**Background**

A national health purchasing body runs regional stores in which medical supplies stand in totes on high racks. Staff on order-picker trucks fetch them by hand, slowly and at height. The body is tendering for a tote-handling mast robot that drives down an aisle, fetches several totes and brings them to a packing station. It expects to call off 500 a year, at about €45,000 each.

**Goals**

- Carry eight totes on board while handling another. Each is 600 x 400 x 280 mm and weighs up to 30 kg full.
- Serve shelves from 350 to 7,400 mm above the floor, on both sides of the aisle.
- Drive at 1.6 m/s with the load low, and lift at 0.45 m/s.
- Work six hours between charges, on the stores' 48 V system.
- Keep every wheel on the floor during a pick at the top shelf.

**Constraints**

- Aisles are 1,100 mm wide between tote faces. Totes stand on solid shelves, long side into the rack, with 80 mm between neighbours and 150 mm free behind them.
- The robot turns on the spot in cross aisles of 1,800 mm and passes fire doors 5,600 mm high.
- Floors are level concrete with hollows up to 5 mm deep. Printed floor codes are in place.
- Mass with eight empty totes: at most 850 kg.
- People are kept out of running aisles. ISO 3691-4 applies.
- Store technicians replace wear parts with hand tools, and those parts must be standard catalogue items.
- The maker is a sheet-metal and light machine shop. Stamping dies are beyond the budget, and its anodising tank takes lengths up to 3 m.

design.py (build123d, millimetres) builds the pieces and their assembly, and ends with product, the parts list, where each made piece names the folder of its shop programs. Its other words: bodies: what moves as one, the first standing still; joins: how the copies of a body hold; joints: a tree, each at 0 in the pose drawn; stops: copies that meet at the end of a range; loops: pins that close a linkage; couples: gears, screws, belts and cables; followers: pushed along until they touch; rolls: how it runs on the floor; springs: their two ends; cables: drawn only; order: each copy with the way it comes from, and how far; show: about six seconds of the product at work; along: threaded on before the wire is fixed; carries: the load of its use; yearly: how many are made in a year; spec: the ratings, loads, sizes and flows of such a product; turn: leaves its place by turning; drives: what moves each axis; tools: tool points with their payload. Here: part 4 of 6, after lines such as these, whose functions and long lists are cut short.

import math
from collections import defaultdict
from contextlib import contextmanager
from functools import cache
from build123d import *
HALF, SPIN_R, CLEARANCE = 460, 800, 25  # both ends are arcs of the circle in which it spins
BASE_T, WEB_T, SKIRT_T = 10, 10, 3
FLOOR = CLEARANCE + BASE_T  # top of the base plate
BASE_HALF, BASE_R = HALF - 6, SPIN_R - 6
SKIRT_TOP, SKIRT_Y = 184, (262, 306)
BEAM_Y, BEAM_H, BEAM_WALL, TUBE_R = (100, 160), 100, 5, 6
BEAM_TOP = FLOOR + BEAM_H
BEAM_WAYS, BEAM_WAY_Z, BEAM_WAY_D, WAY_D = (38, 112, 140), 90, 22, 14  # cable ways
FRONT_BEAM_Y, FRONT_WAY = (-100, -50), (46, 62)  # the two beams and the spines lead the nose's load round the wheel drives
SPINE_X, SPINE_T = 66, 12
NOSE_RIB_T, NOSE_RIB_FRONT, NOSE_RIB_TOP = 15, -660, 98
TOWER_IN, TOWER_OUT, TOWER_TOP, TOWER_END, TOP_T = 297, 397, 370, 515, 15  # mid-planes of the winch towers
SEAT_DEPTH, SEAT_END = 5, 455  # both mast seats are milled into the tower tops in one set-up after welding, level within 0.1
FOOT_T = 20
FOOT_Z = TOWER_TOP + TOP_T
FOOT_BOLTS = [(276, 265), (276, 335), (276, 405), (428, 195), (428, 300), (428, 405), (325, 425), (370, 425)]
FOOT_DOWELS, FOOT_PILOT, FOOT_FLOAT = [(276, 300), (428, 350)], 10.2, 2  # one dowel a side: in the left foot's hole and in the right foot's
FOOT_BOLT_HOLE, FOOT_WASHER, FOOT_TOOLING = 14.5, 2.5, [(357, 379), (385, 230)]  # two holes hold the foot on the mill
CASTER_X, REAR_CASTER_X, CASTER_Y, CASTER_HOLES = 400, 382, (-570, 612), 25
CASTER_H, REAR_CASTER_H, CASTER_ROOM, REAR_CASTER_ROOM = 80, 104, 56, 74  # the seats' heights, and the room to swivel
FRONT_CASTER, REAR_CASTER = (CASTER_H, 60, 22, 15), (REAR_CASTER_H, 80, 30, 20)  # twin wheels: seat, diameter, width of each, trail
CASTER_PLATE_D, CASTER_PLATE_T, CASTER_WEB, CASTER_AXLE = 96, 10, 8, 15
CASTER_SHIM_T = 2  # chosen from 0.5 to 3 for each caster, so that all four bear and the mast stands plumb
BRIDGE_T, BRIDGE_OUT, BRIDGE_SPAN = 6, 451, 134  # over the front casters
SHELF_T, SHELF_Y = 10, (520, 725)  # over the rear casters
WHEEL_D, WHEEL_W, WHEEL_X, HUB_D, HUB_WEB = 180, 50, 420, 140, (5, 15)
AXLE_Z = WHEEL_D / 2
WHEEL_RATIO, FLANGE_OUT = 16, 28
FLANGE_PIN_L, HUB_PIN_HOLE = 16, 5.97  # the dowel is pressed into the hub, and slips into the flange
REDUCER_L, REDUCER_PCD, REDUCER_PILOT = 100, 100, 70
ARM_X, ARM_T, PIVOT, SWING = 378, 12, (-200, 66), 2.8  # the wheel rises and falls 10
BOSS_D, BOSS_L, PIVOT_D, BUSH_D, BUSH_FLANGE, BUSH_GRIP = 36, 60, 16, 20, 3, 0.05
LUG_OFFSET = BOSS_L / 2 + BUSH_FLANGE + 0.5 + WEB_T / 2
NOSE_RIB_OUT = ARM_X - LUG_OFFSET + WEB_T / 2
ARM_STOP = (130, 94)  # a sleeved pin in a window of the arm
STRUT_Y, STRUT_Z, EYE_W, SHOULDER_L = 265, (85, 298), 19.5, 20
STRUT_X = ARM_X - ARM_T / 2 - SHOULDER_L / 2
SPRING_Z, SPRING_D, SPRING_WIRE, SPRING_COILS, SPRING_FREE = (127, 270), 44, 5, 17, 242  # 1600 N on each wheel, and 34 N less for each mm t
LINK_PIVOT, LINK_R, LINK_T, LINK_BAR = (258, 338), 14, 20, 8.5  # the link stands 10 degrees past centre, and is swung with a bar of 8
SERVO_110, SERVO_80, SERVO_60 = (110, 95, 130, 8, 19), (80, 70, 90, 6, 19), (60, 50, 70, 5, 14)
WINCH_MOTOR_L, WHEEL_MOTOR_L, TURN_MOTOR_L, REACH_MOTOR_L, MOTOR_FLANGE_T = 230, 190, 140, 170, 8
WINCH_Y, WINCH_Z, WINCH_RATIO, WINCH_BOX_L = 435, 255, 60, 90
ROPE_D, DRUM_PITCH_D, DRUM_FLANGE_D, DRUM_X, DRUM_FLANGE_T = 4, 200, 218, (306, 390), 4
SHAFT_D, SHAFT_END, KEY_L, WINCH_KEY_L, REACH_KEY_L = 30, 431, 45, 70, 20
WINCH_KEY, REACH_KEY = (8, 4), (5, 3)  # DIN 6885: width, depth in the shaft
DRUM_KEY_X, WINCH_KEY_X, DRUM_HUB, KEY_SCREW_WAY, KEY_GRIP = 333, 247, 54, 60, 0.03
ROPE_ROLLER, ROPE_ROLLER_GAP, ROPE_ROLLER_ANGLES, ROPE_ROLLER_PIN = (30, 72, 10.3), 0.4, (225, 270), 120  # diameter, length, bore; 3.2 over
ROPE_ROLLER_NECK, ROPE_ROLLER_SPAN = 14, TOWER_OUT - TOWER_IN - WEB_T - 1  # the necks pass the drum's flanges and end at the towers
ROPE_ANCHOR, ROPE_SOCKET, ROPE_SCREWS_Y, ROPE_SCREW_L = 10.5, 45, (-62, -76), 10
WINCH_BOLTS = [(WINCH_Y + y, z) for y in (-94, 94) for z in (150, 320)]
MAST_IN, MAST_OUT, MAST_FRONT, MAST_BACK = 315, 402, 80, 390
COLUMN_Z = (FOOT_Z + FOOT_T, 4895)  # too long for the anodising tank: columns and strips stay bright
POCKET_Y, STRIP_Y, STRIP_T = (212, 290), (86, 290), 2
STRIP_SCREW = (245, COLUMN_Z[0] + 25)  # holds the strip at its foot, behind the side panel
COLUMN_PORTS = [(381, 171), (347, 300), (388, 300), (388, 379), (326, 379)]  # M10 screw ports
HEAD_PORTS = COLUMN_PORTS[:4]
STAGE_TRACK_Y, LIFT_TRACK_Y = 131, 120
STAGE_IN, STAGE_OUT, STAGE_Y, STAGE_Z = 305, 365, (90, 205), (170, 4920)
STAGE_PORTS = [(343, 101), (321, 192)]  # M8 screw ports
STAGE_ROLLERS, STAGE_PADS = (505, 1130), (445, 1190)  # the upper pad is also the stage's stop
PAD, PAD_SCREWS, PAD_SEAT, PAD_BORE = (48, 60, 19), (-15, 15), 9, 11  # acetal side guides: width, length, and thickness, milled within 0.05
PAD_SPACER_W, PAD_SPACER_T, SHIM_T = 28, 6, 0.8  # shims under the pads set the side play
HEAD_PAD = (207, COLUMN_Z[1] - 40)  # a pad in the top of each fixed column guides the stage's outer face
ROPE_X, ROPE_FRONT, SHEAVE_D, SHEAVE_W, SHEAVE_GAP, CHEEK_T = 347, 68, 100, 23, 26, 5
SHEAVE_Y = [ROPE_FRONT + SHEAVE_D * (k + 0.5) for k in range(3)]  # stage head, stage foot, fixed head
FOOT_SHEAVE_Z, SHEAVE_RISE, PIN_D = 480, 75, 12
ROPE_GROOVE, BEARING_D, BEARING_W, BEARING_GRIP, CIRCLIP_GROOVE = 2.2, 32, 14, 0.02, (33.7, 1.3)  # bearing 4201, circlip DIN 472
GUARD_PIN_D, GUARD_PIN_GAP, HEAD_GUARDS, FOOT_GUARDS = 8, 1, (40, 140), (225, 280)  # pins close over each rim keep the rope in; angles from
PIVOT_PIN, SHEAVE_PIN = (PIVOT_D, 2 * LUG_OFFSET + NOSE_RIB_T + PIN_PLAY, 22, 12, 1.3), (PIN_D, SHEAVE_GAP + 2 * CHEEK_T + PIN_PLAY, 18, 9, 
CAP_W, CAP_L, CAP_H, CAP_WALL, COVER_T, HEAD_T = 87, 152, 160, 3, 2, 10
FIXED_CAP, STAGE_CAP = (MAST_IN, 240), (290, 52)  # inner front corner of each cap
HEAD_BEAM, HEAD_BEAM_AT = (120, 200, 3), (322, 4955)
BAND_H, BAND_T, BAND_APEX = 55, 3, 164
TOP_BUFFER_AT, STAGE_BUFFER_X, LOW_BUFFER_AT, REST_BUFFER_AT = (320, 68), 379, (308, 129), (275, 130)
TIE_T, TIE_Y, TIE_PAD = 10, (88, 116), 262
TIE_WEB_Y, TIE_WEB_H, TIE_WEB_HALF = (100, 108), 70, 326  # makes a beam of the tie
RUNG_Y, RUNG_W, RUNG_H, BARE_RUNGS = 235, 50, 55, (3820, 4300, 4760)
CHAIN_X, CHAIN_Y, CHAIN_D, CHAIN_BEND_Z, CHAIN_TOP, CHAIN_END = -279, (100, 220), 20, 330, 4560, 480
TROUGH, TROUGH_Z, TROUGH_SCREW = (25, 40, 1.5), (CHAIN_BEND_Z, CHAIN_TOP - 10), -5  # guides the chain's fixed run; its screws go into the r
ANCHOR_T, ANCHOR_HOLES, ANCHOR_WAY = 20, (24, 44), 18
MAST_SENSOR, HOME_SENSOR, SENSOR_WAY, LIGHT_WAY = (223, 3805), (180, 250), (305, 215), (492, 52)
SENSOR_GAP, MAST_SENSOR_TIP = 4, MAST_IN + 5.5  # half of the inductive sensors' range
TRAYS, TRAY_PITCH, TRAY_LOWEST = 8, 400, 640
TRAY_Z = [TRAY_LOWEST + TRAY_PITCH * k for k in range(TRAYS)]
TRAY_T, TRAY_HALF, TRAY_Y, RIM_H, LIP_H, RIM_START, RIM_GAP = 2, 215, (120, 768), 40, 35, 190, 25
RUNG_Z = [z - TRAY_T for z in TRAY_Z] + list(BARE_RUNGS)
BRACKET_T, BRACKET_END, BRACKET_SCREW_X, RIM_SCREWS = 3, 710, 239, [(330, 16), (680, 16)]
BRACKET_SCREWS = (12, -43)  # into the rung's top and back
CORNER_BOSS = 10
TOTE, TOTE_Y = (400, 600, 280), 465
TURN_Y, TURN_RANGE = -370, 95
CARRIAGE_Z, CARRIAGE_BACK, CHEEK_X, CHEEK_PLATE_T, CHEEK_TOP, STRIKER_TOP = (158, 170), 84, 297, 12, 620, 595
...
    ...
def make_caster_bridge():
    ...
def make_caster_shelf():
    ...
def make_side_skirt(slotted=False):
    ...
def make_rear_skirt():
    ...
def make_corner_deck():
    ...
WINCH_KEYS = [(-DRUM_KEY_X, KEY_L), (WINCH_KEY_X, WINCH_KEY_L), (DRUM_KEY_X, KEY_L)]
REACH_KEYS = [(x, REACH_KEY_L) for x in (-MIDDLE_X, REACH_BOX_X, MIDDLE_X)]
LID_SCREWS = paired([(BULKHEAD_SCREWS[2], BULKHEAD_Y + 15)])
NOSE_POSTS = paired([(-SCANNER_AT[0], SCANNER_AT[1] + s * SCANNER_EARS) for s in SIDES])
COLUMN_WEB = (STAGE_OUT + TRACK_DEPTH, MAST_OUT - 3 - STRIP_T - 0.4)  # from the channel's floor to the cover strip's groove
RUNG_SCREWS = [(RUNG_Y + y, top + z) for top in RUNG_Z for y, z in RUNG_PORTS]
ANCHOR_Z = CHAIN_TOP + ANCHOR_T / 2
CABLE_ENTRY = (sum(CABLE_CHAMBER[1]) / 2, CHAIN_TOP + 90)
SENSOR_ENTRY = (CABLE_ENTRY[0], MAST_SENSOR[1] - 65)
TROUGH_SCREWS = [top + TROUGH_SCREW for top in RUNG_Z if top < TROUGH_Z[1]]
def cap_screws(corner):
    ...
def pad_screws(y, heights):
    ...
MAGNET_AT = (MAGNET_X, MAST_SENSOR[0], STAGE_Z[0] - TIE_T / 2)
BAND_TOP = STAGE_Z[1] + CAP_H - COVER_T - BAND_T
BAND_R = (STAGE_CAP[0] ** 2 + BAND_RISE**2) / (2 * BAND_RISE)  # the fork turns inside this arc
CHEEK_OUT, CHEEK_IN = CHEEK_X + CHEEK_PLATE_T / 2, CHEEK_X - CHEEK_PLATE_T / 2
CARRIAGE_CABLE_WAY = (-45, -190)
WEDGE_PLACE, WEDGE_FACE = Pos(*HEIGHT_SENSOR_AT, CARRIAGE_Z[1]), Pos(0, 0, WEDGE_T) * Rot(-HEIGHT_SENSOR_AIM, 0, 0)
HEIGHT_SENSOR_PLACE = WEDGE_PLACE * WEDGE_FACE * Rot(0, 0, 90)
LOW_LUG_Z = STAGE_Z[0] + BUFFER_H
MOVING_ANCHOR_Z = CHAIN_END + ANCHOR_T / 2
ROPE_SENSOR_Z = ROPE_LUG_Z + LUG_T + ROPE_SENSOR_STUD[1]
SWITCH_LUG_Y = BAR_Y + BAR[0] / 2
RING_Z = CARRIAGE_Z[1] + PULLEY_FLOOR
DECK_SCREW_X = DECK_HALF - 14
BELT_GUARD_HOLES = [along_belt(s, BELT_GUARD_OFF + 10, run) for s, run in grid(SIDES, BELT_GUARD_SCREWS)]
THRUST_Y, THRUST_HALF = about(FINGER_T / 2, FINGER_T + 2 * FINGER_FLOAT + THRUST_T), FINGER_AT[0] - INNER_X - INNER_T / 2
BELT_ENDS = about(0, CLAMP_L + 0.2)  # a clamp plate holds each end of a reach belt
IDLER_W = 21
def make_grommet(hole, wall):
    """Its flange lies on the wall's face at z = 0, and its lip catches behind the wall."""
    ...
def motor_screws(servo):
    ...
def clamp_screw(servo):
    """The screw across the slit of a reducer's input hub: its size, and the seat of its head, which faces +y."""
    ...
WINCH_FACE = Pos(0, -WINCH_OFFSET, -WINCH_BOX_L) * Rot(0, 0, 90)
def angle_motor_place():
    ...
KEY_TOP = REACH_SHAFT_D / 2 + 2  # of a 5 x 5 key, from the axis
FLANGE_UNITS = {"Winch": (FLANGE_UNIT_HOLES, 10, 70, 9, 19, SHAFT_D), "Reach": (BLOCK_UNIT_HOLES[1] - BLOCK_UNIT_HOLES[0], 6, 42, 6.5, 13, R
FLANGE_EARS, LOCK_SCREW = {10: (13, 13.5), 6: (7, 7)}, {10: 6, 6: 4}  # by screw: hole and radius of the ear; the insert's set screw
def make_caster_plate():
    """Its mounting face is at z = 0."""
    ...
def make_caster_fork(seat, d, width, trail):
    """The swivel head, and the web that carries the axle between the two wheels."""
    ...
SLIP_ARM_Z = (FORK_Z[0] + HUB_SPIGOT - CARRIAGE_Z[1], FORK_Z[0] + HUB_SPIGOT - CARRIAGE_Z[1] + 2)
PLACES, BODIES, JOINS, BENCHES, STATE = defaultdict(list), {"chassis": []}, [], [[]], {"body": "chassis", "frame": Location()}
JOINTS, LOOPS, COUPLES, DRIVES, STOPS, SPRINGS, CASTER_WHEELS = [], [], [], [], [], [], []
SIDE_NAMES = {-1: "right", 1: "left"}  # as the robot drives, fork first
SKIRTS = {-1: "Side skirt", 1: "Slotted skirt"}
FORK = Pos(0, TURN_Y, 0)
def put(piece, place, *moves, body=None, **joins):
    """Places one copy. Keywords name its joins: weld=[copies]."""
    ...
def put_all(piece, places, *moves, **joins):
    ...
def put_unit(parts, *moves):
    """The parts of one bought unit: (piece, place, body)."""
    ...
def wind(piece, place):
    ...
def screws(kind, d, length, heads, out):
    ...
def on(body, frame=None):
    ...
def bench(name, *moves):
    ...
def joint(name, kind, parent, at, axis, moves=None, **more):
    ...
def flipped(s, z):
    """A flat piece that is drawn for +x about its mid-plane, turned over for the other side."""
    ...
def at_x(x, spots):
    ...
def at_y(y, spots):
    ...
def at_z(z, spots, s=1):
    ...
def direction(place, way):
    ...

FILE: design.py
def gear_motor(name, servo, face, case, output, rotor_body, plugs=0):
    """Puts a motor on its reducer, with its plugs turned by an angle; gives the motor's two copies, and the reducer's input and output."""
    back, motor_place = direction(face, -Z), face * Rot(0, 0, plugs)
    *_, hub = put_unit([case, output, (f"{name} reducer input", face, rotor_body)], Z * 50)
    motor, rotor = put_unit([(f"{name} motor", motor_place, None), (f"{name} motor rotor", motor_place, rotor_body)], back * 40)
    JOINS.append([rotor, hub, "clamp"])
    d, seat = clamp_screw(servo)
    put(f"Cap screw M{d}x{14 if d == 4 else 12}", face * pose(seat, Y), direction(face, Y * 80), body=rotor_body)
    screws("Cap", servo[3], 20, [(motor_place * Pos(*spot, -MOTOR_FLANGE_T)).position for spot in motor_screws(servo)], back)
    joint(rotor_body, "hinge", STATE["body"], motor_place.position, -back)
    return [motor, rotor], hub, f"{output[0]}-{len(PLACES[output[0]])}"


def units(items, place_of, out, screw_l=8):
    for name, *at in items:
        place = place_of(*at)
        put(name, place, out * 30)
        screws("Cap", 4, screw_l, [(place * Pos(*spot, 3)).position for spot in ears(name, (0, 0))], out)


def board(name, size, place):
    out = direction(place, Z)
    put_all("Board post", [place * Pos(*spot) for spot in board_holes(size)], out * 12)
    put(name, place * Pos(0, 0, BOARD_POST), out * 30)
    screws("Cap", 3, 6, [(place * Pos(*spot, BOARD_POST + BOARD_T)).position for spot in board_holes(size)], out)


def sheave(name, s, y, z, guards, *moves):
    out, parent, half = X * s, STATE["body"], BEARING_W / 2
    place = pose((s * ROPE_X, y, z), out, Z)
    with bench(name, *moves):
        wheel = put("Sheave", place, Z * 20, body=name)
        outer, _ = put_unit([("Sheave bearing outer", place * Pos(0, 0, -half), name), ("Sheave bearing inner", place * Pos(0, 0, -half), None)], out * 25)
        JOINS.append([outer, wheel, "press"])
        put("Circlip", place * Pos(0, 0, half + 0.05), out * 10, body=name, snap=[wheel])
        for way in SIDES:
            put("Sheave spacer", pose(place.position + out * (half * way), out * way), out * (15 * way))
    face = SHEAVE_GAP / 2 + CHEEK_T
    pin = put("Sheave pin", place * Pos(0, 0, face), out * 50)
    put("E-clip 9", place * Pos(0, 0, face - SHEAVE_PIN[1] - SHEAVE_PIN[4] - 0.05) * Rot(0, 0, 180), Z * 25, snap=[pin])
    angles, holder = guards
    put_all("Guard pin", [pose(spot, out) for spot in at_x(s * (ROPE_X - face), polar(GUARD_PIN_R, angles, (y, z)))], out * 45, press=[holder])  # after the rope is laid in
    joint(name, "hinge", parent, place.position, X)


def guides(s, face, y, rollers, pads):
    out, seat = X * s, face + SHIM_T + PAD_SPACER_T
    put_all("Main roller", [pose(spot, out) for spot in at_x(s * face, rollers)], out * 25)
    for piece, x in (("Pad shim", face), ("Pad spacer", face + SHIM_T)):
        put_all(piece, [pose((s * x, y, z), out, Z) for z in pads], out * 15)
    for z in pads:
        with bench(f"{SIDE_NAMES[s]} {STATE['body']} pad at {z}", out * 15):
            pad = put("Guide pad", pose((s * seat, y, z), out, Z), out * 15)
            put_all("Pad sleeve", [pose(spot, out) for spot in at_x(s * seat, pad_screws(y, [z]))], -out * 15, press=[pad])
    screws("Cap", 6, 25, at_x(s * (seat + PAD_SEAT), pad_screws(y, pads)), out)


def cap_frame(s, plate, corner, z, sheave_y):
    """Welds up one cap; gives its corner piece and its outer cheek."""
    _, cheek = [put("Sheave cheek", Pos(s * x, sheave_y, z + HEAD_T), Z * 130, weld=[plate]) for x in about(ROPE_X, SHEAVE_GAP + CHEEK_T)]
    return put("Head corner", Pos(s * corner[0], corner[1] + CAP_L / 2, z + HEAD_T) * Rot(0, 0, 90 - 90 * s), Z * 160, weld=[plate]), cheek


def cap_cover(s, corner, z):
    put("Cap cover", Pos(s * corner[0], corner[1] + CAP_L / 2, z) * Rot(0, 0, 90 - 90 * s), X * (s * 100))
    screws("Button", 4, 8, [(s * (x + COVER_T), y, z + HEAD_T / 2) for x, y, _ in cap_screws(corner)], X * s)


def sensor(tip, out, wall, piece="Sensor"):
    """A proximity sensor that looks along 'out'; its lock nut lies on the face that is 'wall' behind the tip."""
    put(piece, pose(tip, out), -out * (SENSOR_L + 10))
    put("Sensor nut", pose(Vector(tip) - out * wall, -out), -out * SENSOR_L)


def fit_frame():
    base = put("Base plate", Pos(), Z * 20)
    beam, front = (put(piece, Pos(), Z * 120, weld=[base]) for piece in ("Cross beam", "Front beam"))
    weight, shelves = put("Counterweight", Pos(), Z * 40, weld=[base]), {}
    for s in SIDES:
        put("Spine", Pos(s * SPINE_X), Z * 130, weld=[base, beam, front])
        towers = [put("Inner tower", Pos(s * TOWER_IN), Z * 350, weld=[base, beam]), put("Outer tower", Pos(s * TOWER_OUT), Z * 350, weld=[base])]
        shelves[s] = put("Caster shelf", flipped(s, REAR_CASTER_H + SHELF_T / 2), Z * 30, weld=towers)
        put(f"{SIDE_NAMES[s].title()} tower top", Pos(0, 0, TOWER_TOP + TOP_T / 2), Z * 30, weld=towers)
        rib = put("Nose rib", Pos(s * (NOSE_RIB_OUT - NOSE_RIB_T / 2)), Z * 120, weld=[base, front, weight])
        put("Caster bridge", Pos(s * CASTER_X, CASTER_Y[0]) * Rot(0, 0, 90 - 90 * s), Z * 70, weld=[base, rib])
        put("Pivot lug", Pos(s * (ARM_X + LUG_OFFSET)), Z * 80, weld=[base])
    rear = put("Rear skirt", Pos(), Y * 60, weld=[base, *shelves.values()])
    for k, s in enumerate(SIDES):
        side = put(SKIRTS[s], Pos(s * (BASE_HALF + SKIRT_T / 2)), X * (s * 40), weld=[base, shelves[s]])
        put("Corner deck", flipped(s, SKIRT_TOP - SKIRT_T / 2), Z * 20, X * (s * 80), weld=[side, rear])
        put("Dowel 10x30", Pos(*at_z(TOWER_TOP, FOOT_DOWELS, s)[s < 0]), Z * 40, press=[f"{SIDE_NAMES[s].title()} tower top-1"])
        put("Dowel 10x20", pose((s * (TOWER_OUT + WEB_T / 2), *LINK_STOP), -X * s), X * (s * 30), press=[f"Outer tower-{k + 1}"])
        for tube, ys, ways in ((beam, BEAM_Y, grid(BEAM_WAYS, [BEAM_WAY_Z])), (front, FRONT_BEAM_Y, [FRONT_WAY])):
            put_all("Beam grommet", [pose(spot, Y * s) for spot in at_y(ys[s > 0], paired(ways))], Y * (s * 15), snap=[tube])


def fit_casters():
    ends = [("front", "Caster", CASTER_X, CASTER_Y[0], FRONT_CASTER, BRIDGE_T), ("rear", "Rear caster", REAR_CASTER_X, CASTER_Y[1], REAR_CASTER, SHELF_T)]
    for s, (end, piece, x, y, (seat, d, width, trail), t) in grid(SIDES, ends):
        name, at = f"{end} {SIDE_NAMES[s]} caster", Vector(s * x, y, 0)
        top = Pos(at + Z * (seat - CASTER_SHIM_T))
        put("Caster shim", top, -Z * seat)
        hubs = {f"{name} wheel {k + 1}": at + Vector(u, trail, d / 2) for k, u in enumerate(about(0, CASTER_WEB + 2 + width))}
        _, _, *wheels = put_unit([(f"{piece} plate", top, None), (f"{piece} fork", Pos(at), name), *[(f"{piece} wheel", pose(hub, X), body) for body, hub in hubs.items()]], -Z * seat)
        put_all(f"Button screw M8x{t + CASTER_PLATE_T}", [Pos(at + Vector(*spot, seat + t)) for spot in CASTER_SCREWS], Z * seat)
        joint(name, "hinge", "chassis", top.position - Z * CASTER_PLATE_T, Z)
        for (body, hub), wheel in zip(hubs.items(), wheels):
            joint(body, "hinge", name, hub, X)
            CASTER_WHEELS.append([body, wheel])


def fit_wheel_drive(s):
    side, out = SIDE_NAMES[s], X * s
    arm, wheel, rotor, rod_body, barrel_body = (f"{side} {part}" for part in ("swing arm", "wheel", "wheel rotor", "strut rod", "strut barrel"))
    inner, pivot = s * (ARM_X - ARM_T / 2), Vector(s * ARM_X, *PIVOT)
    axle = pose((inner, 0, AXLE_Z), out, -Z * s)
    joint(arm, "hinge", "chassis", pivot, X, range=[-SWING, SWING])
    joint(wheel, "hinge", arm, (s * WHEEL_X, 0, AXLE_Z), X)
    with on(arm), bench(f"{side} drive", Z * 150, -Y * 320, Z * 200):
        plate = put("Swing arm", Pos(s * ARM_X), Z * 20)
        boss = put("Pivot boss", pose(pivot, X), out * 50, weld=[plate])
        for way in SIDES:
            put("Bush", pose(pivot + X * (way * BOSS_L / 2), X * way), X * (way * 25), press=[boss])
        with bench(f"{side} gear motor", -out * 60):
            motor, hub, output = gear_motor("Wheel", SERVO_80, axle * Pos(0, 0, -REDUCER_L), ("Wheel reducer", axle, None), ("Wheel reducer output", axle, wheel), rotor)
        screws("Button", 8, 20, [(axle * Pos(*spot, ARM_T)).position for spot in circle_of(REDUCER_PCD, 4, 45)], out)
        with on(wheel):
            rim = axle * Pos(0, 0, FLANGE_OUT - HUB_WEB[0])
            with bench(f"{side} wheel and tyre", out * 40):
                core = put("Wheel hub", rim, out * 20)
                put("Dowel 6x16", rim * Pos(*FLANGE_DOWEL, HUB_WEB[1] - FLANGE_PIN_L), -out * 20, press=[core])  # until it meets the anvil under the web
                put("Tyre", rim, out * 60, glue=[core])  # the supplier casts it onto the primed hub
            screws("Cap", 6, 20, [(rim * Pos(*spot, HUB_WEB[1])).position for spot in FLANGE_SCREWS], out)
    COUPLES.append({"follows": rotor, "drive": wheel, "ratio": WHEEL_RATIO * s, "between": [hub, output], "unit": True})
    DRIVES.append({"joint": wheel, "by": motor, "rated": 48, "peak": 140, "speed": 1150, "brake": True})  # 3.2 N m x 16 x 0.94; 1.8 m/s
    head = pivot + out * (LUG_OFFSET + WEB_T / 2)
    pin = put("Pivot pin", pose(head, out), out * 100)
    put("E-clip 12", pose(head - out * (PIVOT_PIN[1] + PIVOT_PIN[4] + 0.05), out, -Z), Z * 40, snap=[pin])
    stop = put("Arm stop", pose((s * (TOWER_OUT - WEB_T / 2), *ARM_STOP), -out), -out * 35, Z * 100)
    STOPS.extend({"joint": arm, "at": end, "between": [plate, stop]} for end in (-SWING, SWING))

    strut, top, low = Pos(s * STRUT_X, STRUT_Y), Vector(s * STRUT_X, STRUT_Y, STRUT_Z[1]), Vector(s * STRUT_X, STRUT_Y, STRUT_Z[0])
    with bench(f"{side} strut", -out * 36, -Y * 80, Z * 330):
        *_, spring = put_unit([("Strut barrel", strut, barrel_body), ("Strut rod", strut, rod_body), ("Strut spring", strut * Pos(0, 0, SPRING_Z[0]), rod_body)], Z * 20)
        put("Strut link", Pos(inner + s * LINK_T / 2), out * 30)
        put("Shoulder screw", pose((inner, STRUT_Y, STRUT_Z[1]), -out), -out * 40)
    screws("Cap", 10, 25, [(s * (TOWER_OUT + WEB_T / 2), *LINK_PIVOT)], out)
    put("Shoulder screw", pose((inner, STRUT_Y, STRUT_Z[0]), -out), -out * 140, Z * 350, body=arm)
    joint(rod_body, "hinge", "chassis", top, X)
    joint(barrel_body, "slide", rod_body, low + Z * 100, Z)
    LOOPS.append({"between": [barrel_body, arm], "at": list(low), "axis": list(X)})
    SPRINGS.append({"copy": spring, "from": [barrel_body, [s * STRUT_X, STRUT_Y, SPRING_Z[0]]], "to": [rod_body, [s * STRUT_X, STRUT_Y, SPRING_Z[1]]]})


def flange_unit(name, place, body):
    holes, screw, _, t, h, d = FLANGE_UNITS[name]
    out = direction(place, Z)
    put_unit([(f"{name} bearing housing", place, None), (f"{name} bearing insert", place * Rot(0, 0, 90), body)], out * 45)
    lock = LOCK_SCREW[screw]
    put(f"Set screw M{lock}x{lock}", place * pose((0, d / 2 + lock, h + 4), Y), direction(place, Y * 40), body=body)
    screws("Cap", screw, {10: 20, 6: 14}[screw], [(place * Pos(x, 0, t)).position for x in about(0, holes)], out)


def fit_winch():
    sensor((STAGE_OUT + SENSOR_GAP, *HOME_SENSOR), -X, TOWER_OUT + WEB_T / 2 - STAGE_OUT - SENSOR_GAP, "Stage switch")
    for k, s in enumerate(SIDES):
        for role, spot in zip(("front", "lower"), ROPE_ROLLERS):
            roller = f"{SIDE_NAMES[s]} {role} rope roller"
            put("Rope roller", pose((s * (TOWER_IN + TOWER_OUT - ROPE_ROLLER_SPAN) / 2, *spot), X * s), Y * (TOWER_END + 40 - spot[0]), Z * 300, body=roller)
            put(f"Dowel 10x{ROPE_ROLLER_PIN}", pose((s * (TOWER_IN - WEB_T / 2), *spot), X * s), -X * (s * 170), Z * 300, press=[f"Outer tower-{k + 1}"])
            joint(roller, "hinge", "chassis", (s * sum(DRUM_X) / 2, *spot), X)
    box = pose((TOWER_IN - WEB_T / 2, WINCH_Y, WINCH_Z), X, Y)
    joint("winch", "hinge", "chassis", (0, WINCH_Y, WINCH_Z), X)
    with bench("winch gear motor", -X * 40, Z * 330):
        motor, hub, output = gear_motor("Winch", SERVO_110, box * WINCH_FACE, ("Winch reducer", box, None), ("Winch reducer output", box, "winch"), "winch rotor")
    put_all("Cap screw M10x20", [pose(spot, -X) for spot in at_x(box.position.X - 10, WINCH_BOLTS)], -X * (WINCH_BOX_L + 20), Z * 300)
    with on("winch"):
        for s in SIDES:
            drum = pose((s * DRUM_X[0], WINCH_Y, WINCH_Z), X * s, -Z * s)
            with bench(f"{SIDE_NAMES[s]} drum and screws", Y * 150, (Y + Z) * 250):
                put(f"{SIDE_NAMES[s].title()} drum", drum, Z * 20)
                put_all(f"Set screw M6x{ROPE_SCREW_L}", [drum * Pos(0, y, ROPE_ANCHOR + ROPE_D / 2 + ROPE_SCREW_L) for y in ROPE_SCREWS_Y], X * (s * 80))
        with bench("keyed winch shaft", -X * 900):
            shaft = put("Winch shaft", Pos(0, WINCH_Y, WINCH_Z), Z * 20)
            for x, length in WINCH_KEYS:
                put(f"Key 8x7x{length}", Pos(x, WINCH_Y + SHAFT_D / 2 - WINCH_KEY[1], WINCH_Z), Y * 15, press=[shaft])
        put_all("Set screw M8x16", [pose((s * DRUM_KEY_X, WINCH_Y + SHAFT_D / 2 + 3 + 16, WINCH_Z), Y) for s in SIDES], Y * 100)
    for s in SIDES:
        flange_unit("Winch", pose((s * (TOWER_OUT + WEB_T / 2), WINCH_Y, WINCH_Z), X * s, Y), "winch")
    COUPLES.append({"follows": "winch", "drive": "lift", "ratio": 360 / (math.pi * DRUM_PITCH_D), "cable": True})
    COUPLES.append({"follows": "winch rotor", "drive": "winch", "ratio": -WINCH_RATIO, "between": [hub, output], "unit": True})
    # stage, carriage, fork and a full tote weigh 2120 N; friction brings that to 2470, and 0.5 m/s2 to 2590; the brake holds 6000, and a sheave's bearing 6200
    # picking up the stage at full speed takes about 4100 N for a moment
    DRIVES.append({"joint": "lift", "by": motor, "rated": 2590, "peak": 4500, "speed": 520, "brake": True})  # 4.8 N m x 60 x 0.9 on a radius of 100; the drive limits the peak to 8.3 N m for the reducer


def scanner(place):
    put_unit([("Scanner", place, None), ("Scanner window", place, None)], Z * 120)
    screws("Button", 5, 16 if place.position.Y < 0 else 12, [(place * Pos(0, y, 5)).position for y in (-SCANNER_EARS, SCANNER_EARS)], Z)


def panel_switch(piece, at):
    put(piece, Pos(at), Z * 50)
    put("Panel nut", Pos(Vector(at) - Z * (WALL + 5)), -Z * 40)


def fit_electrics():
    put_all("Post 55", [Pos(*spot, FLOOR) for spot in CAMERA_POSTS + paired([(SCANNER_EARS, REAR_SCANNER_Y)])], Z * 15)
    put("Floor camera", Pos(0, 0, FLOOR + POST_L) * CAMERA_PLACE, Z * 100)
    screws("Button", 5, 12, at_z(FLOOR + POST_L + 3, CAMERA_POSTS), Z)
    charge = Pos(0, CHARGE_Y, FLOOR)
    put_unit([("Charge block", charge, None), *[("Charge pad", Pos(s * PAD_X) * charge, None) for s in SIDES]], -Y * 14, Z * 160)
    screws("Button", 5, 12, at_z(FLOOR + 4, paired([(CHARGE_EARS, CHARGE_Y)])), Z)
    scanner(Pos(0, REAR_SCANNER_Y, FLOOR + POST_L) * Rot(0, 0, 90))
    put_unit([(piece, Pos(FLANK_X, *FLANK_AT), None) for piece in ("Flank scanner", "Flank scanner window")], X * 80)
    screws("Button", 5, 12, at_x(FLANK_X - FLANK_W / 2, shifted(FLANK_EARS, FLANK_AT)), X)
    units([("Brake resistor", *RESISTOR_AT)], lambda x, y: Pos(x, y, FLOOR) * Rot(0, 0, 90), Z)
    put("Battery", Pos(0, BATTERY_Y, FLOOR), -X * 28, Z * 360)  # it is lowered beside the winch's reducer, and slid home
    screws("Cap", 8, 12, at_z(FLOOR + 4, BATTERY_BOLTS), Z)
    with bench("electrical bay", Z * 320):
        wall = put("Bulkhead", Pos(), Z * 20)
        put_all("Standoff", [pose(spot, Y) for spot in at_y(BULKHEAD_Y, PANEL_MOUNTS)], -Y * 15, press=[wall])
        put_all("Clinch nut M4", [pose(spot, -Z) for spot in at_z(LID_Z - BULKHEAD_T, LID_SCREWS)], -Z * 10, press=[wall])
        put("Electrical plate", Pos(), Y * 130)
        screws("Button", 5, 12, at_y(PANEL_Y + PANEL_T, PANEL_MOUNTS), Y)
        on_plate = lambda x, z: pose((x, PANEL_Y + PANEL_T, z), Y, -X)
        units(PANEL_UNITS, on_plate, Y)
        board("Power board", POWER_BOARD, on_plate(*POWER_BOARD_AT))
    screws("Button", 5, 8, at_z(BEAM_TOP + BULKHEAD_T, grid(BULKHEAD_SCREWS, [BEAM_Y[0] + 11])), Z)
    put_all("Landing buffer", [Pos(spot) for spot in at_z(BEAM_TOP, paired([REST_BUFFER_AT]))], Z * 20)

def fit_low_covers():
    put("Axle cover", Pos(), Z * 120)
    screws("Button", 4, 12, at_z(HUMP_TOP, grid((-SPINE_X, SPINE_X), HUMP_SCREWS)), Z)
    put_all("Post 35", [Pos(spot) for spot in at_z(FLOOR, paired(WELL_SCREWS))], Z * 15)
    put_all("Post 15", [Pos(spot) for spot in at_z(CASTER_H + BRIDGE_T, NOSE_POSTS)], Z * 15)
    with bench("nose", Z * 100):
        nose = put("Nose cover", Pos(), Z * 20)
        panel_switch("Stop button", (*NOSE_BUTTON, NOSE_TOP))
        put("Nose light", Pos(), -Y * 20, glue=[nose])
    put("Deck plate", Pos(), Z * 50)
    screws("Button", 5, 12, at_z(WELL_Z + DECK_PLATE_T, paired(WELL_SCREWS)), Z)
    screws("Button", 5, 12, at_z(NOSE_TOP, NOSE_POSTS[2:] if NOSE_POSTS[0][0] < 0 else NOSE_POSTS[:2]), Z)
    scanner(Pos(*SCANNER_AT, NOSE_TOP))
    for s in SIDES:
        put("Side light", Pos(s * (HALF - 1.5)), X * (s * 20), glue=[f"{SKIRTS[s]}-1"])


def chain_anchor(piece, place):
    with bench(piece.lower(), X * 30):
        anchor = put(piece, place, Z * 20)
        put("Anchor grommet", Pos(CHAIN_X, place.position.Y, place.position.Z + ANCHOR_T / 2), Z * 30, snap=[anchor])
    screws("Button", 5, 16, [(place * Pos(10, y, 0)).position for y in ANCHOR_HOLES], X)


def fit_columns():
    put("Left column", Pos(), Z * 20)
    put_all("Tray rung", [Pos(0, RUNG_Y, z) for z in RUNG_Z[:TRAYS]], -X * 30)
    put_all("Bare rung", [Pos(0, RUNG_Y, z) for z in BARE_RUNGS], -X * 30)
    put("Right column", Pos(), -X * 30)
    for s in SIDES:
        put_all("Button screw M8x25", [pose(spot, X * s) for spot in at_x(s * (MAST_IN + 5), RUNG_SCREWS)], X * (s * 120))
        put("Column foot", flipped(s, FOOT_Z + FOOT_T / 2), -Z * 30)
        screws("Cap", 10, 50, at_z(FOOT_Z, COLUMN_PORTS, s), -Z)
        put("Column grommet", pose((s * MAST_IN, *(SENSOR_ENTRY if s > 0 else CABLE_ENTRY)), -X * s), -X * (s * 15), snap=[f"{SIDE_NAMES[s].title()} column-1"])
    put("Chain trough", Pos(CHAIN_X, RUNG_Y) * Rot(0, 0, 180), -Y * 60)
    screws("Button", 4, 8, at_y(RUNG_Y - TROUGH[2], grid([CHAIN_X], TROUGH_SCREWS)), -Y)
    chain_anchor("Fixed chain anchor", Pos(-MAST_IN, CHAIN_Y[1], ANCHOR_Z))
    sensor((MAST_SENSOR_TIP, *MAST_SENSOR), X, MAST_SENSOR_TIP - MAST_IN, "Magnet switch")


def fit_stage():
    joint("stage", "slide", "chassis", (0, STAGE_TRACK_Y, sum(STAGE_ROLLERS) / 2), Z, range=[0, STAGE_RANGE])
    with on("stage"), bench("stage frame", Z * 4800):
        tie = put("Stage tie", Pos(), Z * 20)
        put("Tie web", Pos(), Z * 20, weld=[tie])  # staggered stitch welds, so that the tie stays flat
        put_all("Landing buffer", [Pos(spot) for spot in at_z(STAGE_Z[0], paired([LOW_BUFFER_AT]))], Z * 20)
        put("Magnet", pose(MAGNET_AT, -X), -X * 20)
        for s in SIDES:
            with bench(f"{SIDE_NAMES[s]} stage leg", Z * 90):
                column = put(f"{SIDE_NAMES[s].title()} stage column", Pos(), Z * 20)
                sheave(f"{SIDE_NAMES[s]} foot sheave", s, SHEAVE_Y[1], FOOT_SHEAVE_Z, (FOOT_GUARDS, column), Y * 90)
                guides(s, STAGE_OUT, STAGE_TRACK_Y, grid([STAGE_TRACK_Y], STAGE_ROLLERS), STAGE_PADS)
            screws("Button", 8, 30, at_z(STAGE_Z[0] - TIE_T, STAGE_PORTS, s), -Z)


def fit_head_pads():
    """They go down the columns' open ends once the stage is in, and are screwed from outside."""
    (web, outside), (y, z) = COLUMN_WEB, HEAD_PAD
    for s in SIDES:
        inward, seat = -X * s, web - SHIM_T - PAD_SPACER_T
        with bench(f"{SIDE_NAMES[s]} head pad", Z * 120):
            pad = put("Guide pad", pose((s * seat, y, z), inward, Z), inward * 15)
            put_all("Pad insert", [pose(spot, inward) for spot in at_x(s * seat, pad_screws(y, [z]))], inward * 25, press=[pad])
            for piece, x in (("Pad spacer", web - SHIM_T), ("Pad shim", web)):
                put(piece, pose((s * x, y, z), inward, Z), -inward * 15)
        screws("Sunk", 6, 20, at_x(s * outside, pad_screws(y, [z])), -inward)
        put("Cover strip", Pos(s * (outside + STRIP_T / 2)), Z * 4500)
        screws("Button", 3, 8, at_x(s * (outside + STRIP_T), [STRIP_SCREW]), -inward)


def fit_carriage():
    # the carriage runs in the stage; its travel is counted from the chassis, as the rope gives it
    joint("lift", "slide", "chassis", (0, LIFT_TRACK_Y, sum(LIFT_ROLLERS) / 2), Z, "carriage", range=[0, FREE_LIFT + STAGE_RANGE - OVERRUN])
    with on("carriage"), bench("carriage frame", Z * 4800):
        plate = put("Carriage plate", Pos(), Z * 20)
        bar = put("Carriage bar", Pos(0, BAR_Y, CARRIAGE_Z[1]), Z * 40, weld=[plate])
        for s in SIDES:
            put("Carriage rib", Pos(s * RIB_X), Z * 50, weld=[plate, bar])
            cheek = put("Carriage cheek", Pos(s * CHEEK_X), X * (s * 40), weld=[plate, bar])
            lug = put("Rope lug", flipped(s, ROPE_LUG_Z + LUG_T / 2), X * (s * 30), weld=[cheek])
            put("Rope gusset", Pos(s * CHEEK_OUT, 44, ROPE_LUG_Z) * Rot(0, 0, 90 - 90 * s), -Y * 40, weld=[cheek, lug])
            put("Striker", Pos(s * CHEEK_OUT, TOP_BUFFER_AT[1], STRIKER_TOP) * Rot(0, 0, 90 - 90 * s), X * (s * 30), weld=[cheek])
            put("Stop lug", Pos(s * CHEEK_OUT, LOW_BUFFER_AT[1], LOW_LUG_Z + LUG_T / 2) * Rot(0, 0, 90 - 90 * s), X * (s * 30), weld=[cheek])
        put("Switch lug", Pos(CARRIAGE_SWITCH[0], SWITCH_LUG_Y), Y * 30, weld=[plate, bar])
        tip = TIE_WEB_Y[0] - SENSOR_GAP
        sensor(at_y(tip, [CARRIAGE_SWITCH])[0], Y, tip - SWITCH_LUG_Y, "Carriage switch")
        put("Turn stop", Pos(0, TURN_Y + PEG_R, CARRIAGE_Z[1]), Z * 20)
        put("Column grommet", Pos(*BAR_INLET, CARRIAGE_Z[1] + BAR[1]), Z * 15, snap=[bar])
        put("Bar grommet", pose((CARRIAGE_CABLE_WAY[0], BAR_Y - BAR[0] / 2, CARRIAGE_Z[1] + BAR[1] / 2), -Y), -Y * 15, snap=[bar])
        put("Sensor wedge", WEDGE_PLACE, Z * 20)
        units([("Height sensor",)], lambda: HEIGHT_SENSOR_PLACE, direction(WEDGE_FACE, Z), 14)
        for s in SIDES:
            guides(s, CHEEK_OUT, LIFT_TRACK_Y, LIFT_ROLLERS_AT, LIFT_PADS)
            end, top = (Pos(s * ROPE_X, ROPE_FRONT, z) for z in (ROPE_LUG_Z + LUG_T, ROPE_SENSOR_Z + ROPE_SENSOR[1]))
            with bench(f"{SIDE_NAMES[s]} rope end", Z * 45):
                with bench(f"{SIDE_NAMES[s]} terminal and nut", Z * 20):
                    put("Rope terminal", top, Z * 20)
                    put("Nut M8", top, -Z * 30)
                put("Rope sensor", Pos(s * ROPE_X, ROPE_FRONT, ROPE_SENSOR_Z), -Z * 25)
                put("Nut M8", end, -Z * 45)
            put("Nut M8", end * Pos(0, 0, -LUG_T - 6.8), -Z * 35)
        chain_anchor("Moving chain anchor", Pos(-CHEEK_IN, CHAIN_Y[0], MOVING_ANCHOR_Z))
        with on("carriage", FORK):
            put("Fixed pulley", Pos(0, 0, CARRIAGE_Z[1]), Z * 40)
            put("Belt keeper", Pos(0, 0, CARRIAGE_Z[1]), Z * 40)
            screws("Cap", 5, 20, at_z(CARRIAGE_Z[0], KEEPER_SCREWS), -Z)
            put_unit([("Turn ring outer", Pos(0, 0, RING_Z), None), ("Turn ring inner", Pos(0, 0, RING_Z), "fork")], Z * 40)
            screws("Cap", 8, 30, at_z(RING_Z + RING[2] - 9, RING_OUTER_HOLES), Z)
            put("Turn hub", Pos(0, 0, RING_Z + RING[2]), Z * 30, body="fork")
            put_unit([("Slip ring", Pos(0, 0, CARRIAGE_Z[1]), None), ("Slip ring rotor", Pos(0, 0, CARRIAGE_Z[1]), "fork")], Z * 70)
            screws("Button", 4, 20, at_z(CARRIAGE_Z[0], SLIP_RING_SCREWS), -Z)
            put("Cap screw M4x8", Pos(*SLIP_RING_ARM, CARRIAGE_Z[1] + SLIP_ARM_Z[1]), Z * 20, body="fork")


def fit_heads():
    z = COLUMN_Z[1]
    with bench("fixed head", Z * 120):
        corners, cheeks = {}, {}
        for s in SIDES:
            with bench(f"{SIDE_NAMES[s]} fixed cap", X * (s * 30)):
                corners[s], cheeks[s] = cap_frame(s, put("Head plate", flipped(s, z + HEAD_T / 2), Z * 20), FIXED_CAP, z, SHEAVE_Y[2])
            if s < 0:
                beam = put("Head beam", Pos(0, *HEAD_BEAM_AT), X * 30)
        JOINS.extend([beam, corner, "weld"] for corner in corners.values())
        put_all("Buffer", [pose((s * STAGE_BUFFER_X, STAGE_TRACK_Y, z), -Z) for s in SIDES], -Z * 20)
    for s in SIDES:
        put_all("Button screw M10x30", [Pos(spot) for spot in at_z(z + HEAD_T, HEAD_PORTS, s)], Z * 190)
        sheave(f"{SIDE_NAMES[s]} fixed sheave", s, SHEAVE_Y[2], z + HEAD_T + SHEAVE_RISE, (HEAD_GUARDS, cheeks[s]), Z * 140)
        cap_cover(s, FIXED_CAP, z)
    z = STAGE_Z[1]
    with on("stage"):
        with bench("stage head", Z * 160):
            web = put("Stage web", Pos(0, 0, BAND_TOP), Z * 20)
            band = put("Stage band", Pos(0, BAND_APEX - BAND_R, BAND_TOP), -Z * 60, weld=[web])
            for s in SIDES:
                with bench(f"{SIDE_NAMES[s]} stage cap", X * (s * 30)):
                    corner, cheeks[s] = cap_frame(s, put("Stage head plate", flipped(s, z + HEAD_T / 2), Z * 20), STAGE_CAP, z, SHEAVE_Y[0])
                JOINS.extend([other, corner, "weld"] for other in (web, band))
            put_all("Top buffer", [pose((s * TOP_BUFFER_AT[0], TOP_BUFFER_AT[1], z), -Z) for s in SIDES], -Z * 20)
        for s in SIDES:
            put_all("Cap screw M8x30", [Pos(spot) for spot in at_z(z + HEAD_T, STAGE_PORTS, s)], Z * 190)
            sheave(f"{SIDE_NAMES[s]} stage sheave", s, SHEAVE_Y[0], z + HEAD_T + SHEAVE_RISE, (HEAD_GUARDS, cheeks[s]), Z * 140)
            cap_cover(s, STAGE_CAP, z)


def fit_mast():
    with bench("mast", Z * 300):  # built lying on trestles, where stage and carriage slide in from the end
        fit_columns()
        fit_stage()
        fit_head_pads()
        fit_carriage()
        fit_heads()
    put_all("Washer M12", [Pos(spot) for spot in at_z(COLUMN_Z[0], paired(FOOT_BOLTS))], Z * 10)
    screws("Cap", 12, 35, at_z(COLUMN_Z[0] + FOOT_WASHER, paired(FOOT_BOLTS)), Z)
    wind_at = pose((CHAIN_X, sum(CHAIN_Y) / 2, CHAIN_BEND_Z), X, Y)
    with on("chain loop"):
        wind("Chain bend", wind_at)
    joint("chain loop", "cord", "chassis", (CHAIN_X, CHAIN_Y[1], CHAIN_TOP), -Z, range=[-(FREE_LIFT + STAGE_RANGE) / 2, 0])
    COUPLES.append({"follows": "chain loop", "drive": "lift", "ratio": -0.5, "cable": True})


def fit_high_covers():
    put_all("Post 50", [Pos(spot) for spot in at_z(FOOT_Z + SEAT_DEPTH, paired([LID_POST]))], Z * 15)
    with bench("lid", Z * 60, Y * 500):
        lid = put("Bay lid", Pos(), Z * 20)
        put_all("Clinch nut M4", [pose(spot, -Z) for spot in at_z(LID_Z, HOOD_SCREWS)], -Z * 10, press=[lid])
    screws("Button", 5, 12, at_z(LID_Z + LID_T, paired([LID_POST])), Z)
    screws("Button", 4, 8, at_z(LID_Z + LID_T, LID_SCREWS), Z)
    with bench("hood", Z * 280):
        put("Rear hood", Pos(), Z * 20)
        for s, piece in zip(SIDES, ("Stop button", "Key switch")):
            panel_switch(piece, (s * HOOD_BUTTON[0], HOOD_BUTTON[1], HOOD_TOP))
    screws("Button", 4, 8, at_z(HOOD_TOP, HOOD_SCREWS), Z)
    for s in SIDES:
        put_all("Post 55", [pose(spot, X * s) for spot in at_x(s * (HALF - WALL - POST_L), PANEL_SCREWS)], X * (s * 15))
        put(f"{SIDE_NAMES[s].title()} side panel", Pos(), X * (s * 80))
        screws("Button", 5, 12, at_x(s * HALF, PANEL_SCREWS), X * s)


def fit_tray(k):
    with on("chassis", Pos(0, 0, TRAY_Z[k])):
        with bench(f"tray {k + 1}", Z * 70, Y * 750):
            put("Tray", Pos(), Z * 20)
            for s in SIDES:
                bracket = put(f"{SIDE_NAMES[s].title()} tray bracket", Pos(), X * (s * 30))
                put_all("Clinch nut M5", [pose(spot, X * s) for spot in at_x(s * (TRAY_HALF + TRAY_T + BRACKET_T), RIM_SCREWS)], X * (s * 10), press=[bracket])
                screws("Button", 5, 8, at_x(s * TRAY_HALF, RIM_SCREWS), -X * s)
                corner = Pos(s * (TRAY_HALF + TRAY_T / 2), TRAY_Y[1] + TRAY_T / 2) * Rot(0, 0, 45 - 45 * s)
                put("Tray corner", corner, Z * 50)
                put("Tapping screw", pose((corner * Pos(-CORNER_BOSS, -CORNER_BOSS, -TRAY_T)).position, -Z), -Z * 20)
        screws("Cap", 6, 12, at_z(BRACKET_T - TRAY_T, paired([(BRACKET_SCREW_X, RUNG_Y + BRACKET_SCREWS[0])])), Z)
        screws("Cap", 6, 12, at_y(RUNG_Y + RUNG_W + BRACKET_T, paired([(BRACKET_SCREW_X, BRACKET_SCREWS[1] - TRAY_T)])), Y)


def belt_clamp(s, face, way, y):
    """On the arm plate's face at x = s * face; 'way' leads from there toward the belt."""
    place = pose((s * face, y, DOUBLING_Z), way, Z)
    put("Clamp block", place, way * 15)
    put("Doubling clamp plate", place * Pos(0, 0, CLAMP_T + BELT_T), way * 15)
    t = INNER_T if face < MIDDLE_X else FIXED_T
    screws("Button", 4, t + CLAMP_T + BELT_T + CLAMP_PLATE_T, [(place * Pos(x, 0, -t)).position for x in about(0, 2 * CLAMP_HOLES)], -way)


def stop_place(x, y, way, up):
    return pose((x, y, STOP_Z), Z * up, way)


def moving_chain_end(stop, up):
    seat = stop * Pos(ARM_CHAIN_SEAT, 0, STOP_H / 2)
    put("Arm chain end", seat, Z * (up * 15))
    screws("Button", 3, 8, [seat.position + Z * (up * ARM_CHAIN_END[1])], Z * up)


def stop_dogs(x, ys, way, up, t, head, length):
    """On the face at x of a plate t thick; 'way' leads from there into the gap."""
    put_all("Stop dog", [stop_place(x, y, way, up) for y in ys], way * 20)
    screws(head, 5, length, at_x(x - way.X * t, stop_screws(ys, up)), -way)


def arm_trough(x, middle, way):
    """The trough that carries an arm chain's lower run, and the chain's fixed end at its front."""
    put("Arm trough", pose((x, *middle), Z, way), way * 20)
    screws("Button", 3, 8, at_x(x + way.X * ARM_TROUGH_T, shifted(ARM_TROUGH_SCREWS, middle)), way)
    end = Vector(x, *middle) + way * ARM_CHAIN_OFF + Y * ARM_TROUGH_END
    put("Arm chain end", Pos(end), Z * 15)
    screws("Button", 3, 8, [end + Z * ARM_CHAIN_END[1]], Z)
    put("Nut M3", pose(end - Z * ARM_TROUGH_T, -Z, Y), -Z * 15)


def arm_chain(name, x, bend, carrier, drive, ratio):
    """The chain is laid in link by link."""
    with on(name):
        wind("Arm chain bend", pose((x, *bend), X, -Z))
    joint(name, "slide", carrier, (x, *bend), Y, range=[0, REACH / 4])
    COUPLES.append({"follows": name, "drive": drive, "ratio": ratio, "cable": True})


def fit_inner_arms():
    with on("arms"):
        put("Pusher", Pos(), Z * 20)
        for s in SIDES:
            out, finger = X * s, f"{SIDE_NAMES[s]} finger"
            put(f"{SIDE_NAMES[s].title()} inner plate", Pos(s * INNER_X), out * 20)
            screws("Button", 4, 16, at_x(s * (INNER_X + INNER_T / 2), grid([PUSHER_Y], PUSHER_SCREWS)), out)
            stop_dogs(s * (INNER_X + INNER_T / 2), INNER_DOGS, out, 1, INNER_T, "Sunk", 20)
            moving_chain_end(stop_place(s * (INNER_X + INNER_T / 2), INNER_DOGS[0], out, 1), 1)
            at = Vector(s * FINGER_AT[0], *FINGER_AT[1:])
            with bench(f"{finger} in its blocks", out * 30):
                blade = put("Finger", Pos(at), Z * 20, body=finger)
                put("Finger pivot", pose(at, Y, X), -Y * 40, body=finger, press=[blade])
                for way, y in zip(SIDES, THRUST_Y):
                    put("Thrust block", Pos(at + Y * y), Y * (way * 30))
            screws("Button", 4, 16, at_x(s * (INNER_X - INNER_T / 2), [(at.Y + y, at.Z + z) for y, z in grid(THRUST_Y, THRUST_SCREWS)]), -out)
            servo = put_unit([("Finger servo", Pos(at), None), ("Finger servo shaft", Pos(at), finger)], out * 20)
            screws("Button", 3, 16, at_x(s * (INNER_X - INNER_T / 2), [(at.Y + y, at.Z + z) for y, z in SERVO_SCREWS]), -out)
            joint(finger, "hinge", "arms", at, Y * -s, range=[0, 90])
            DRIVES.append({"joint": finger, "by": servo, "rated": 1, "peak": 2, "speed": 225})
            belt_clamp(s, INNER_X + INNER_T / 2, out, INNER_CLAMP_Y)


def fit_outer_arm(s):
    side, out = SIDE_NAMES[s], X * s
    middle = f"{side} middle arm"
    joint(middle, "slide", "fork", (s * MIDDLE_X, sum(OUTER_SLIDES) / 2, RAIL_Z), Y, range=[0, REACH / 2])
    COUPLES.append({"follows": middle, "drive": "reach", "ratio": 0.5, "cable": True})
    with bench(f"{side} arm", out * 40):
        with on(middle):
            put("Middle plate", Pos(s * MIDDLE_X), Z * 20)
            foot = Pos(s * MIDDLE_X, TAIL_Y, TAIL_Z - CLAMP_T)
            put("Belt foot", foot, -Z * 15)
            screws("Sunk", 4, 16, [(foot * Pos(0, y)).position for y in about(0, TAIL_SCREWS)], -Z)
            for y in BELT_ENDS:
                put("Clamp plate", foot * Pos(0, y, -BELT_T) * Rot(0, 180, 0), -Z * 15)
                screws("Cap", 4, 14, [(foot * Pos(x, y, CLAMP_T)).position for x in about(0, 2 * CLAMP_HOLES)], Z)
            arm_trough(s * (MIDDLE_X - MIDDLE_T / 2), INNER_TROUGH, -out)
            for face, slides, body, stop_y in ((1, OUTER_SLIDES, "fork", OUTER_STOP_Y), (-1, INNER_SLIDES, "arms", INNER_STOP_Y)):
                x, way = s * (MIDDLE_X + face * MIDDLE_T / 2), out * face
                put_unit([("Rail", pose((x, RAIL_Y, RAIL_Z), way, Y * face), None), *[("Rail slide", pose((x, y, RAIL_Z), way, Y), body) for y in slides]], way * 20)
                screws("Cap", 3, 12, [Vector(spot) + way * 5.5 for spot in at_x(x, RAIL_SCREWS[face])], way)
                stop = stop_place(x, stop_y, way, -face)
                with bench(f"{side} bumpers toward the {body}", way * 20):
                    put("Bumper block", stop, Z * 20)
                    for end in SIDES:
                        put("Bumper", pose((stop * Pos(BUMPER_AXIS[0], 0, BUMPER_AXIS[1])).position + Y * (end * STOP_L / 2), Y * end), Y * (end * 15))
                    if face > 0:
                        moving_chain_end(stop, -face)
                screws("Sunk", 5, 20, at_x(x + way.X * BUMPER_BLOCK_T, stop_screws([stop_y], -face)), way)
            for role, y in zip(("rear", "front"), IDLERS_Y):
                idler, seat = f"{side} {role} idler", pose((s * MIDDLE_X, y, ARM_Z[1]), Z, Y)
                wheel = seat * Pos(0, 0, DOUBLING_Z - ARM_Z[1])
                put_unit([("Eccentric sleeve", seat, None), ("Doubling idler", wheel, idler)], Z * 20)
                screws("Cap", 4, 25, [(seat * Pos(-ECCENTRIC, 0, SLEEVE_L + SLEEVE_HEAD)).position], Z)
                joint(idler, "hinge", middle, wheel.position, Z)
        with bench(f"{side} fixed plate", out * 40):
            put("Fixed plate", Pos(s * FIXED_X), Z * 20)
            belt_clamp(s, FIXED_X - FIXED_T / 2, -out, OUTER_CLAMP_Y)
            stop_dogs(s * (FIXED_X - FIXED_T / 2), OUTER_DOGS, -out, -1, FIXED_T, "Button", 16)
            arm_trough(s * (FIXED_X - FIXED_T / 2), OUTER_TROUGH, -out)
            centre, idler = Vector(s * MIDDLE_X, REACH_IDLER_Y, REACH_SHAFT[1]), f"{side} reach idler"
            put("Idler spacer", pose((s * (FIXED_X - FIXED_T / 2), centre.Y, centre.Z), -out), -out * 15)
            put_unit([("Idler sleeve", pose(centre, X), None), ("Reach idler", pose(centre, X), idler)], -out * 25)
            screws("Cap", 8, 50, [centre - out * (IDLER_W / 2)], -out)
            put("Nut M8", pose((s * (FIXED_X + FIXED_T / 2), centre.Y, centre.Z), out), out * 20)
            joint(idler, "hinge", "fork", centre, X)
            if s > 0:
                sensor((REACH_SENSOR_TIP, *REACH_SENSOR), -X, FIXED_X + FIXED_T / 2 - REACH_SENSOR_TIP)
        screws("Button", 3, 12, at_x(s * (FIXED_X + FIXED_T / 2), slide_holes(OUTER_SLIDES, RAIL_Z)), out)
    with on("arms"):
        screws("Button", 3, 12, at_x(s * (INNER_X - INNER_T / 2), slide_holes(INNER_SLIDES, RAIL_Z)), -out)


TURN_BOX = Pos(0, -TURN_CENTRES, FORK_Z[1] + ANGLE_BOX[1])
REACH_BOX = pose((REACH_BOX_X, *REACH_SHAFT), X, Y)

def fit_fork():
    low, deck = FORK_Z
    joint("turn", "hinge", "carriage", (0, 0, RING_Z + RING[2] / 2), Z, "fork", range=[-TURN_RANGE, TURN_RANGE])
    # the arms reach into a rack at either side, and also straight back when the fork is level with a tray
    joint("reach", "slide", "fork", (0, sum(INNER_SLIDES) / 2, RAIL_Z), Y, "arms", range=[0, REACH], after={"turn": 90})
    joint("turn pulley", "hinge", "fork", (0, -TURN_CENTRES, TURN_BELT_Z), Z)
    joint("reach shaft", "hinge", "fork", (0, *REACH_SHAFT), X)
    with bench("fork unit", Z * 400):
        base = put("Fork base", Pos(), Z * 20)
        put_all(f"Dowel 10x{PEG_L}", [Pos(*spot, deck - PEG_L) for spot in FORK_PEGS], -Z * 35, press=[base])
        sensor((0, PEG_R, TURN_SENSOR_TIP), -Z, deck - TURN_SENSOR_TIP)
        with bench("turn gear motor", Z * 100):
            motor, hub, output = gear_motor("Turn", SERVO_60, TURN_BOX * angle_motor_place(), ("Turn reducer", TURN_BOX, None), ("Turn reducer output", TURN_BOX, "turn pulley"), "turn rotor")
        screws("Cap", 6, 20, at_z(low, TURN_BOX_HOLES), -Z)
        small = put("Small pulley", Pos(0, -TURN_CENTRES, TURN_BELT_Z), -Z * 30, body="turn pulley")
        put("Set screw M5x10", pose((KEY_TOP + 10, -TURN_CENTRES, TURN_BELT_Z), X), X * 30, body="turn pulley")
        COUPLES.append({"follows": "turn pulley", "drive": "turn", "between": [small, "Fixed pulley-1"], "belt": "Turn belt-1"})
        COUPLES.append({"follows": "turn rotor", "drive": "turn pulley", "ratio": TURN_RATIO, "between": [hub, output], "unit": True})
        DRIVES.append({"joint": "turn", "by": motor, "rated": 50, "peak": 60, "speed": 90, "brake": True})  # 0.64 N m x 40 x 5 x 0.8 gives 100; the drive limits it for the belt's teeth
        with bench("reach gear motor", Z * 100):
            motor, hub, output = gear_motor("Reach", SERVO_60, REACH_BOX * angle_motor_place(), ("Reach reducer", REACH_BOX, None), ("Reach reducer output", REACH_BOX, "reach shaft"), "reach rotor", -90)
        screws("Cap", 6, 20, at_z(low, REACH_BOX_HOLES), -Z)
        COUPLES.append({"follows": "reach shaft", "drive": "right middle arm", "ratio": -360 / (SMALL_TEETH * BELT_PITCH), "cable": True})
        COUPLES.append({"follows": "reach rotor", "drive": "reach shaft", "ratio": REACH_RATIO, "between": [hub, output], "unit": True})
        # once the stage has left its seat, the safety controller holds this drive to 160 N: 1330 N m at the top, where the casters lift at 1550
        DRIVES.append({"joint": "reach", "by": motor, "rated": 250, "peak": 330, "speed": 1000, "brake": True})  # 1.27 N m x 15 x 0.86 / 23.9 / 2 gives 340; the drive limits it for the belts
        units(FORK_UNITS, lambda x, y, turn: Pos(x, y, deck) * Rot(0, 0, turn), Z, screw_l=14)
        board("Fork board", FORK_BOARD, Pos(*FORK_BOARD_AT, deck))
        feet = grid((-DECK_SCREW_X, DECK_SCREW_X), DECK_FEET)
        with bench("fork deck", Y * 60, Z * 110):
            tray = put("Fork tray", Pos(), Z * 20)
            for s in SIDES:
                put_all("Fork grommet", [pose(spot, X * s) for spot in at_x(s * DECK_HALF, FORK_WAYS)], X * (s * 15), snap=[tray])
            put_all("Clinch nut M4", [Pos(spot) for spot in at_z(deck + DECK_T, feet)], Z * 10, press=[tray])
        screws("Sunk", 4, 16, at_z(low, feet), -Z)
        with bench("both arms", Z * 120):
            fit_inner_arms()
            for s in SIDES:
                fit_outer_arm(s)
        screws("Sunk", 5, 20, at_z(low, grid((-FIXED_X, FIXED_X), FIXED_FEET)), -Z)
        with on("reach shaft"):
            pulleys = put_all("Small pulley", [pose((s * MIDDLE_X, *REACH_SHAFT), X, Y) for s in SIDES], -Y * 130)
            with bench("keyed reach shaft", -X * 600):
                shaft = put("Reach shaft", Pos(0, *REACH_SHAFT), Z * 20)
                put_all("Key 5x5x20", [Pos(x, REACH_SHAFT[0] + REACH_SHAFT_D / 2 - REACH_KEY[1], REACH_SHAFT[1]) for x, _ in REACH_KEYS], Y * 10, press=[shaft])
            for s in SIDES:
                put("Set screw M5x10", pose((s * MIDDLE_X, REACH_SHAFT[0] + KEY_TOP + 10, REACH_SHAFT[1]), Y), Y * 17, -X * (s * 33), Z * 300)
        for k, s in enumerate(SIDES):
            side = SIDE_NAMES[s]
            flange_unit("Reach", pose((s * (FIXED_X + FIXED_T / 2), *REACH_SHAFT), X * s, Z), "reach shaft")
            belt = wind("Reach belt", pose((s * MIDDLE_X, *REACH_SHAFT), X, Y))  # an open length whose ends meet under the foot
            COUPLES.append({"follows": f"{side} reach idler", "drive": "reach shaft", "between": [f"Reach idler-{k + 1}", pulleys[k]], "belt": belt})
            with on(f"{side} middle arm"):
                belt = wind("Doubling belt", pose((s * MIDDLE_X, IDLERS_Y[0], DOUBLING_Z), Z, Y))  # endless, and dropped over the slackened idlers
            COUPLES.append({"follows": f"{side} front idler", "drive": f"{side} rear idler", "between": [f"Doubling idler-{2 * k + 2}", f"Doubling idler-{2 * k + 1}"], "belt": belt})
            arm_chain(f"{side} outer chain", s * OUTER_CHAIN_X, OUTER_BEND, "fork", f"{side} middle arm", 0.5)
            arm_chain(f"{side} inner chain", s * INNER_CHAIN_X, INNER_BEND, f"{side} middle arm", "reach", 0.25)
        put("Fork kerb", Pos(), Z * 320)
        for s in SIDES:
            screws("Button", 4, 10, at_x(s * (FORK_EDGE[3][0] + KERB_T), grid(KERB_SCREWS, [sum(FORK_Z) / 2])), X * s)
        put_all("Antenna", [Pos(spot) for spot in at_z(deck, paired([ANTENNA_AT]))], Z * 20)
    put_all("Cap screw M8x35", [Pos(spot) for spot in at_z(deck, RING_INNER_HOLES)], Z * 130)
    wind("Turn belt", pose((0, 0, TURN_BELT_Z), Z, -Y))  # an open length whose ends meet under the keeper
    put("Belt guard", Pos(), -Z * 45, -Y * 280)
    screws("Button", 4, 8, at_z(low - BELT_GUARD_T, BELT_GUARD_HOLES), -Z)
    put("Fork shroud", Pos(), Z * 300)
    screws("Button", 4, 12, at_z(SHROUD_Z[1], grid((-FIXED_X, FIXED_X), SHROUD_SCREWS)), Z)


fit_frame()
fit_casters()
for hand in SIDES:
    fit_wheel_drive(hand)
fit_winch()
fit_electrics()
fit_low_covers()
fit_mast()
fit_high_covers()
for level in range(TRAYS):
    fit_tray(level)
with on("fork", FORK):
    fit_fork()
for level in range(TRAYS):
    holding = {"rests": [f"Tray-{level + 1}"]} if level < TRAYS - 1 else {"body": "top tote"}
    put("Tote", Pos(0, TOTE_Y, TRAY_Z[level]), Z * 42, Y * 650, **holding)
TOTE_TILT, DECK_RISE, PICK = 0.8, 10.5, TOTE_Y - TOTE[1] / 2 - 4 - (TURN_Y + PUSHER_Y + PUSHER_T / 2)
joint("top tote", "turn-slide", "chassis", (0, TOTE_Y + TOTE[1] / 2, TRAY_Z[-1]), (-Y).rotate(Axis.X, -TOTE_TILT), about=list(-X), range={"slide": [0, PICK], "turn": [0, TOTE_TILT]},
      after={"top tote.turn": TOTE_TILT}, loose=True)


def placed(piece, part):
    return [place * part for place in PLACES[piece]]


if __name__ == "__main__":
    assembly = Compound(children=[
        *placed("Base plate", make_base_plate()),  # Base plate
        *placed("Cross beam", make_cross_beam()),  # Cross beam
        *placed("Front beam", make_front_beam()),  # Front beam
        *placed("Counterweight", make_counterweight()),  # Counterweight
        *placed("Spine", make_spine()),  # Spine
        *placed("Inner tower", make_inner_tower()),  # Inner tower
        *placed("Outer tower", make_outer_tower()),  # Outer tower
        *placed("Left tower top", make_tower_top(1)),  # Left tower top
        *placed("Right tower top", make_tower_top(-1)),  # Right tower top
        *placed("Caster bridge", make_caster_bridge()),  # Caster bridge
        *placed("Caster shelf", make_caster_shelf()),  # Caster shelf
        *placed("Nose rib", make_nose_rib()),  # Nose rib
        *placed("Pivot lug", make_pivot_lug()),  # Pivot lug
        *placed("Rear skirt", make_rear_skirt()),  # Rear skirt
        *placed("Side skirt", make_side_skirt()),  # Side skirt
        *placed("Slotted skirt", make_side_skirt(slotted=True)),  # Slotted skirt
        *placed("Corner deck", make_corner_deck()),  # Corner deck
        *placed("Beam grommet", make_grommet(BEAM_WAY_D, BEAM_WALL)),  # Beam grommet
        *placed("Caster plate", make_caster_plate()),  # Caster plate
        *placed("Caster fork", make_caster_fork(*FRONT_CASTER)),  # Caster fork
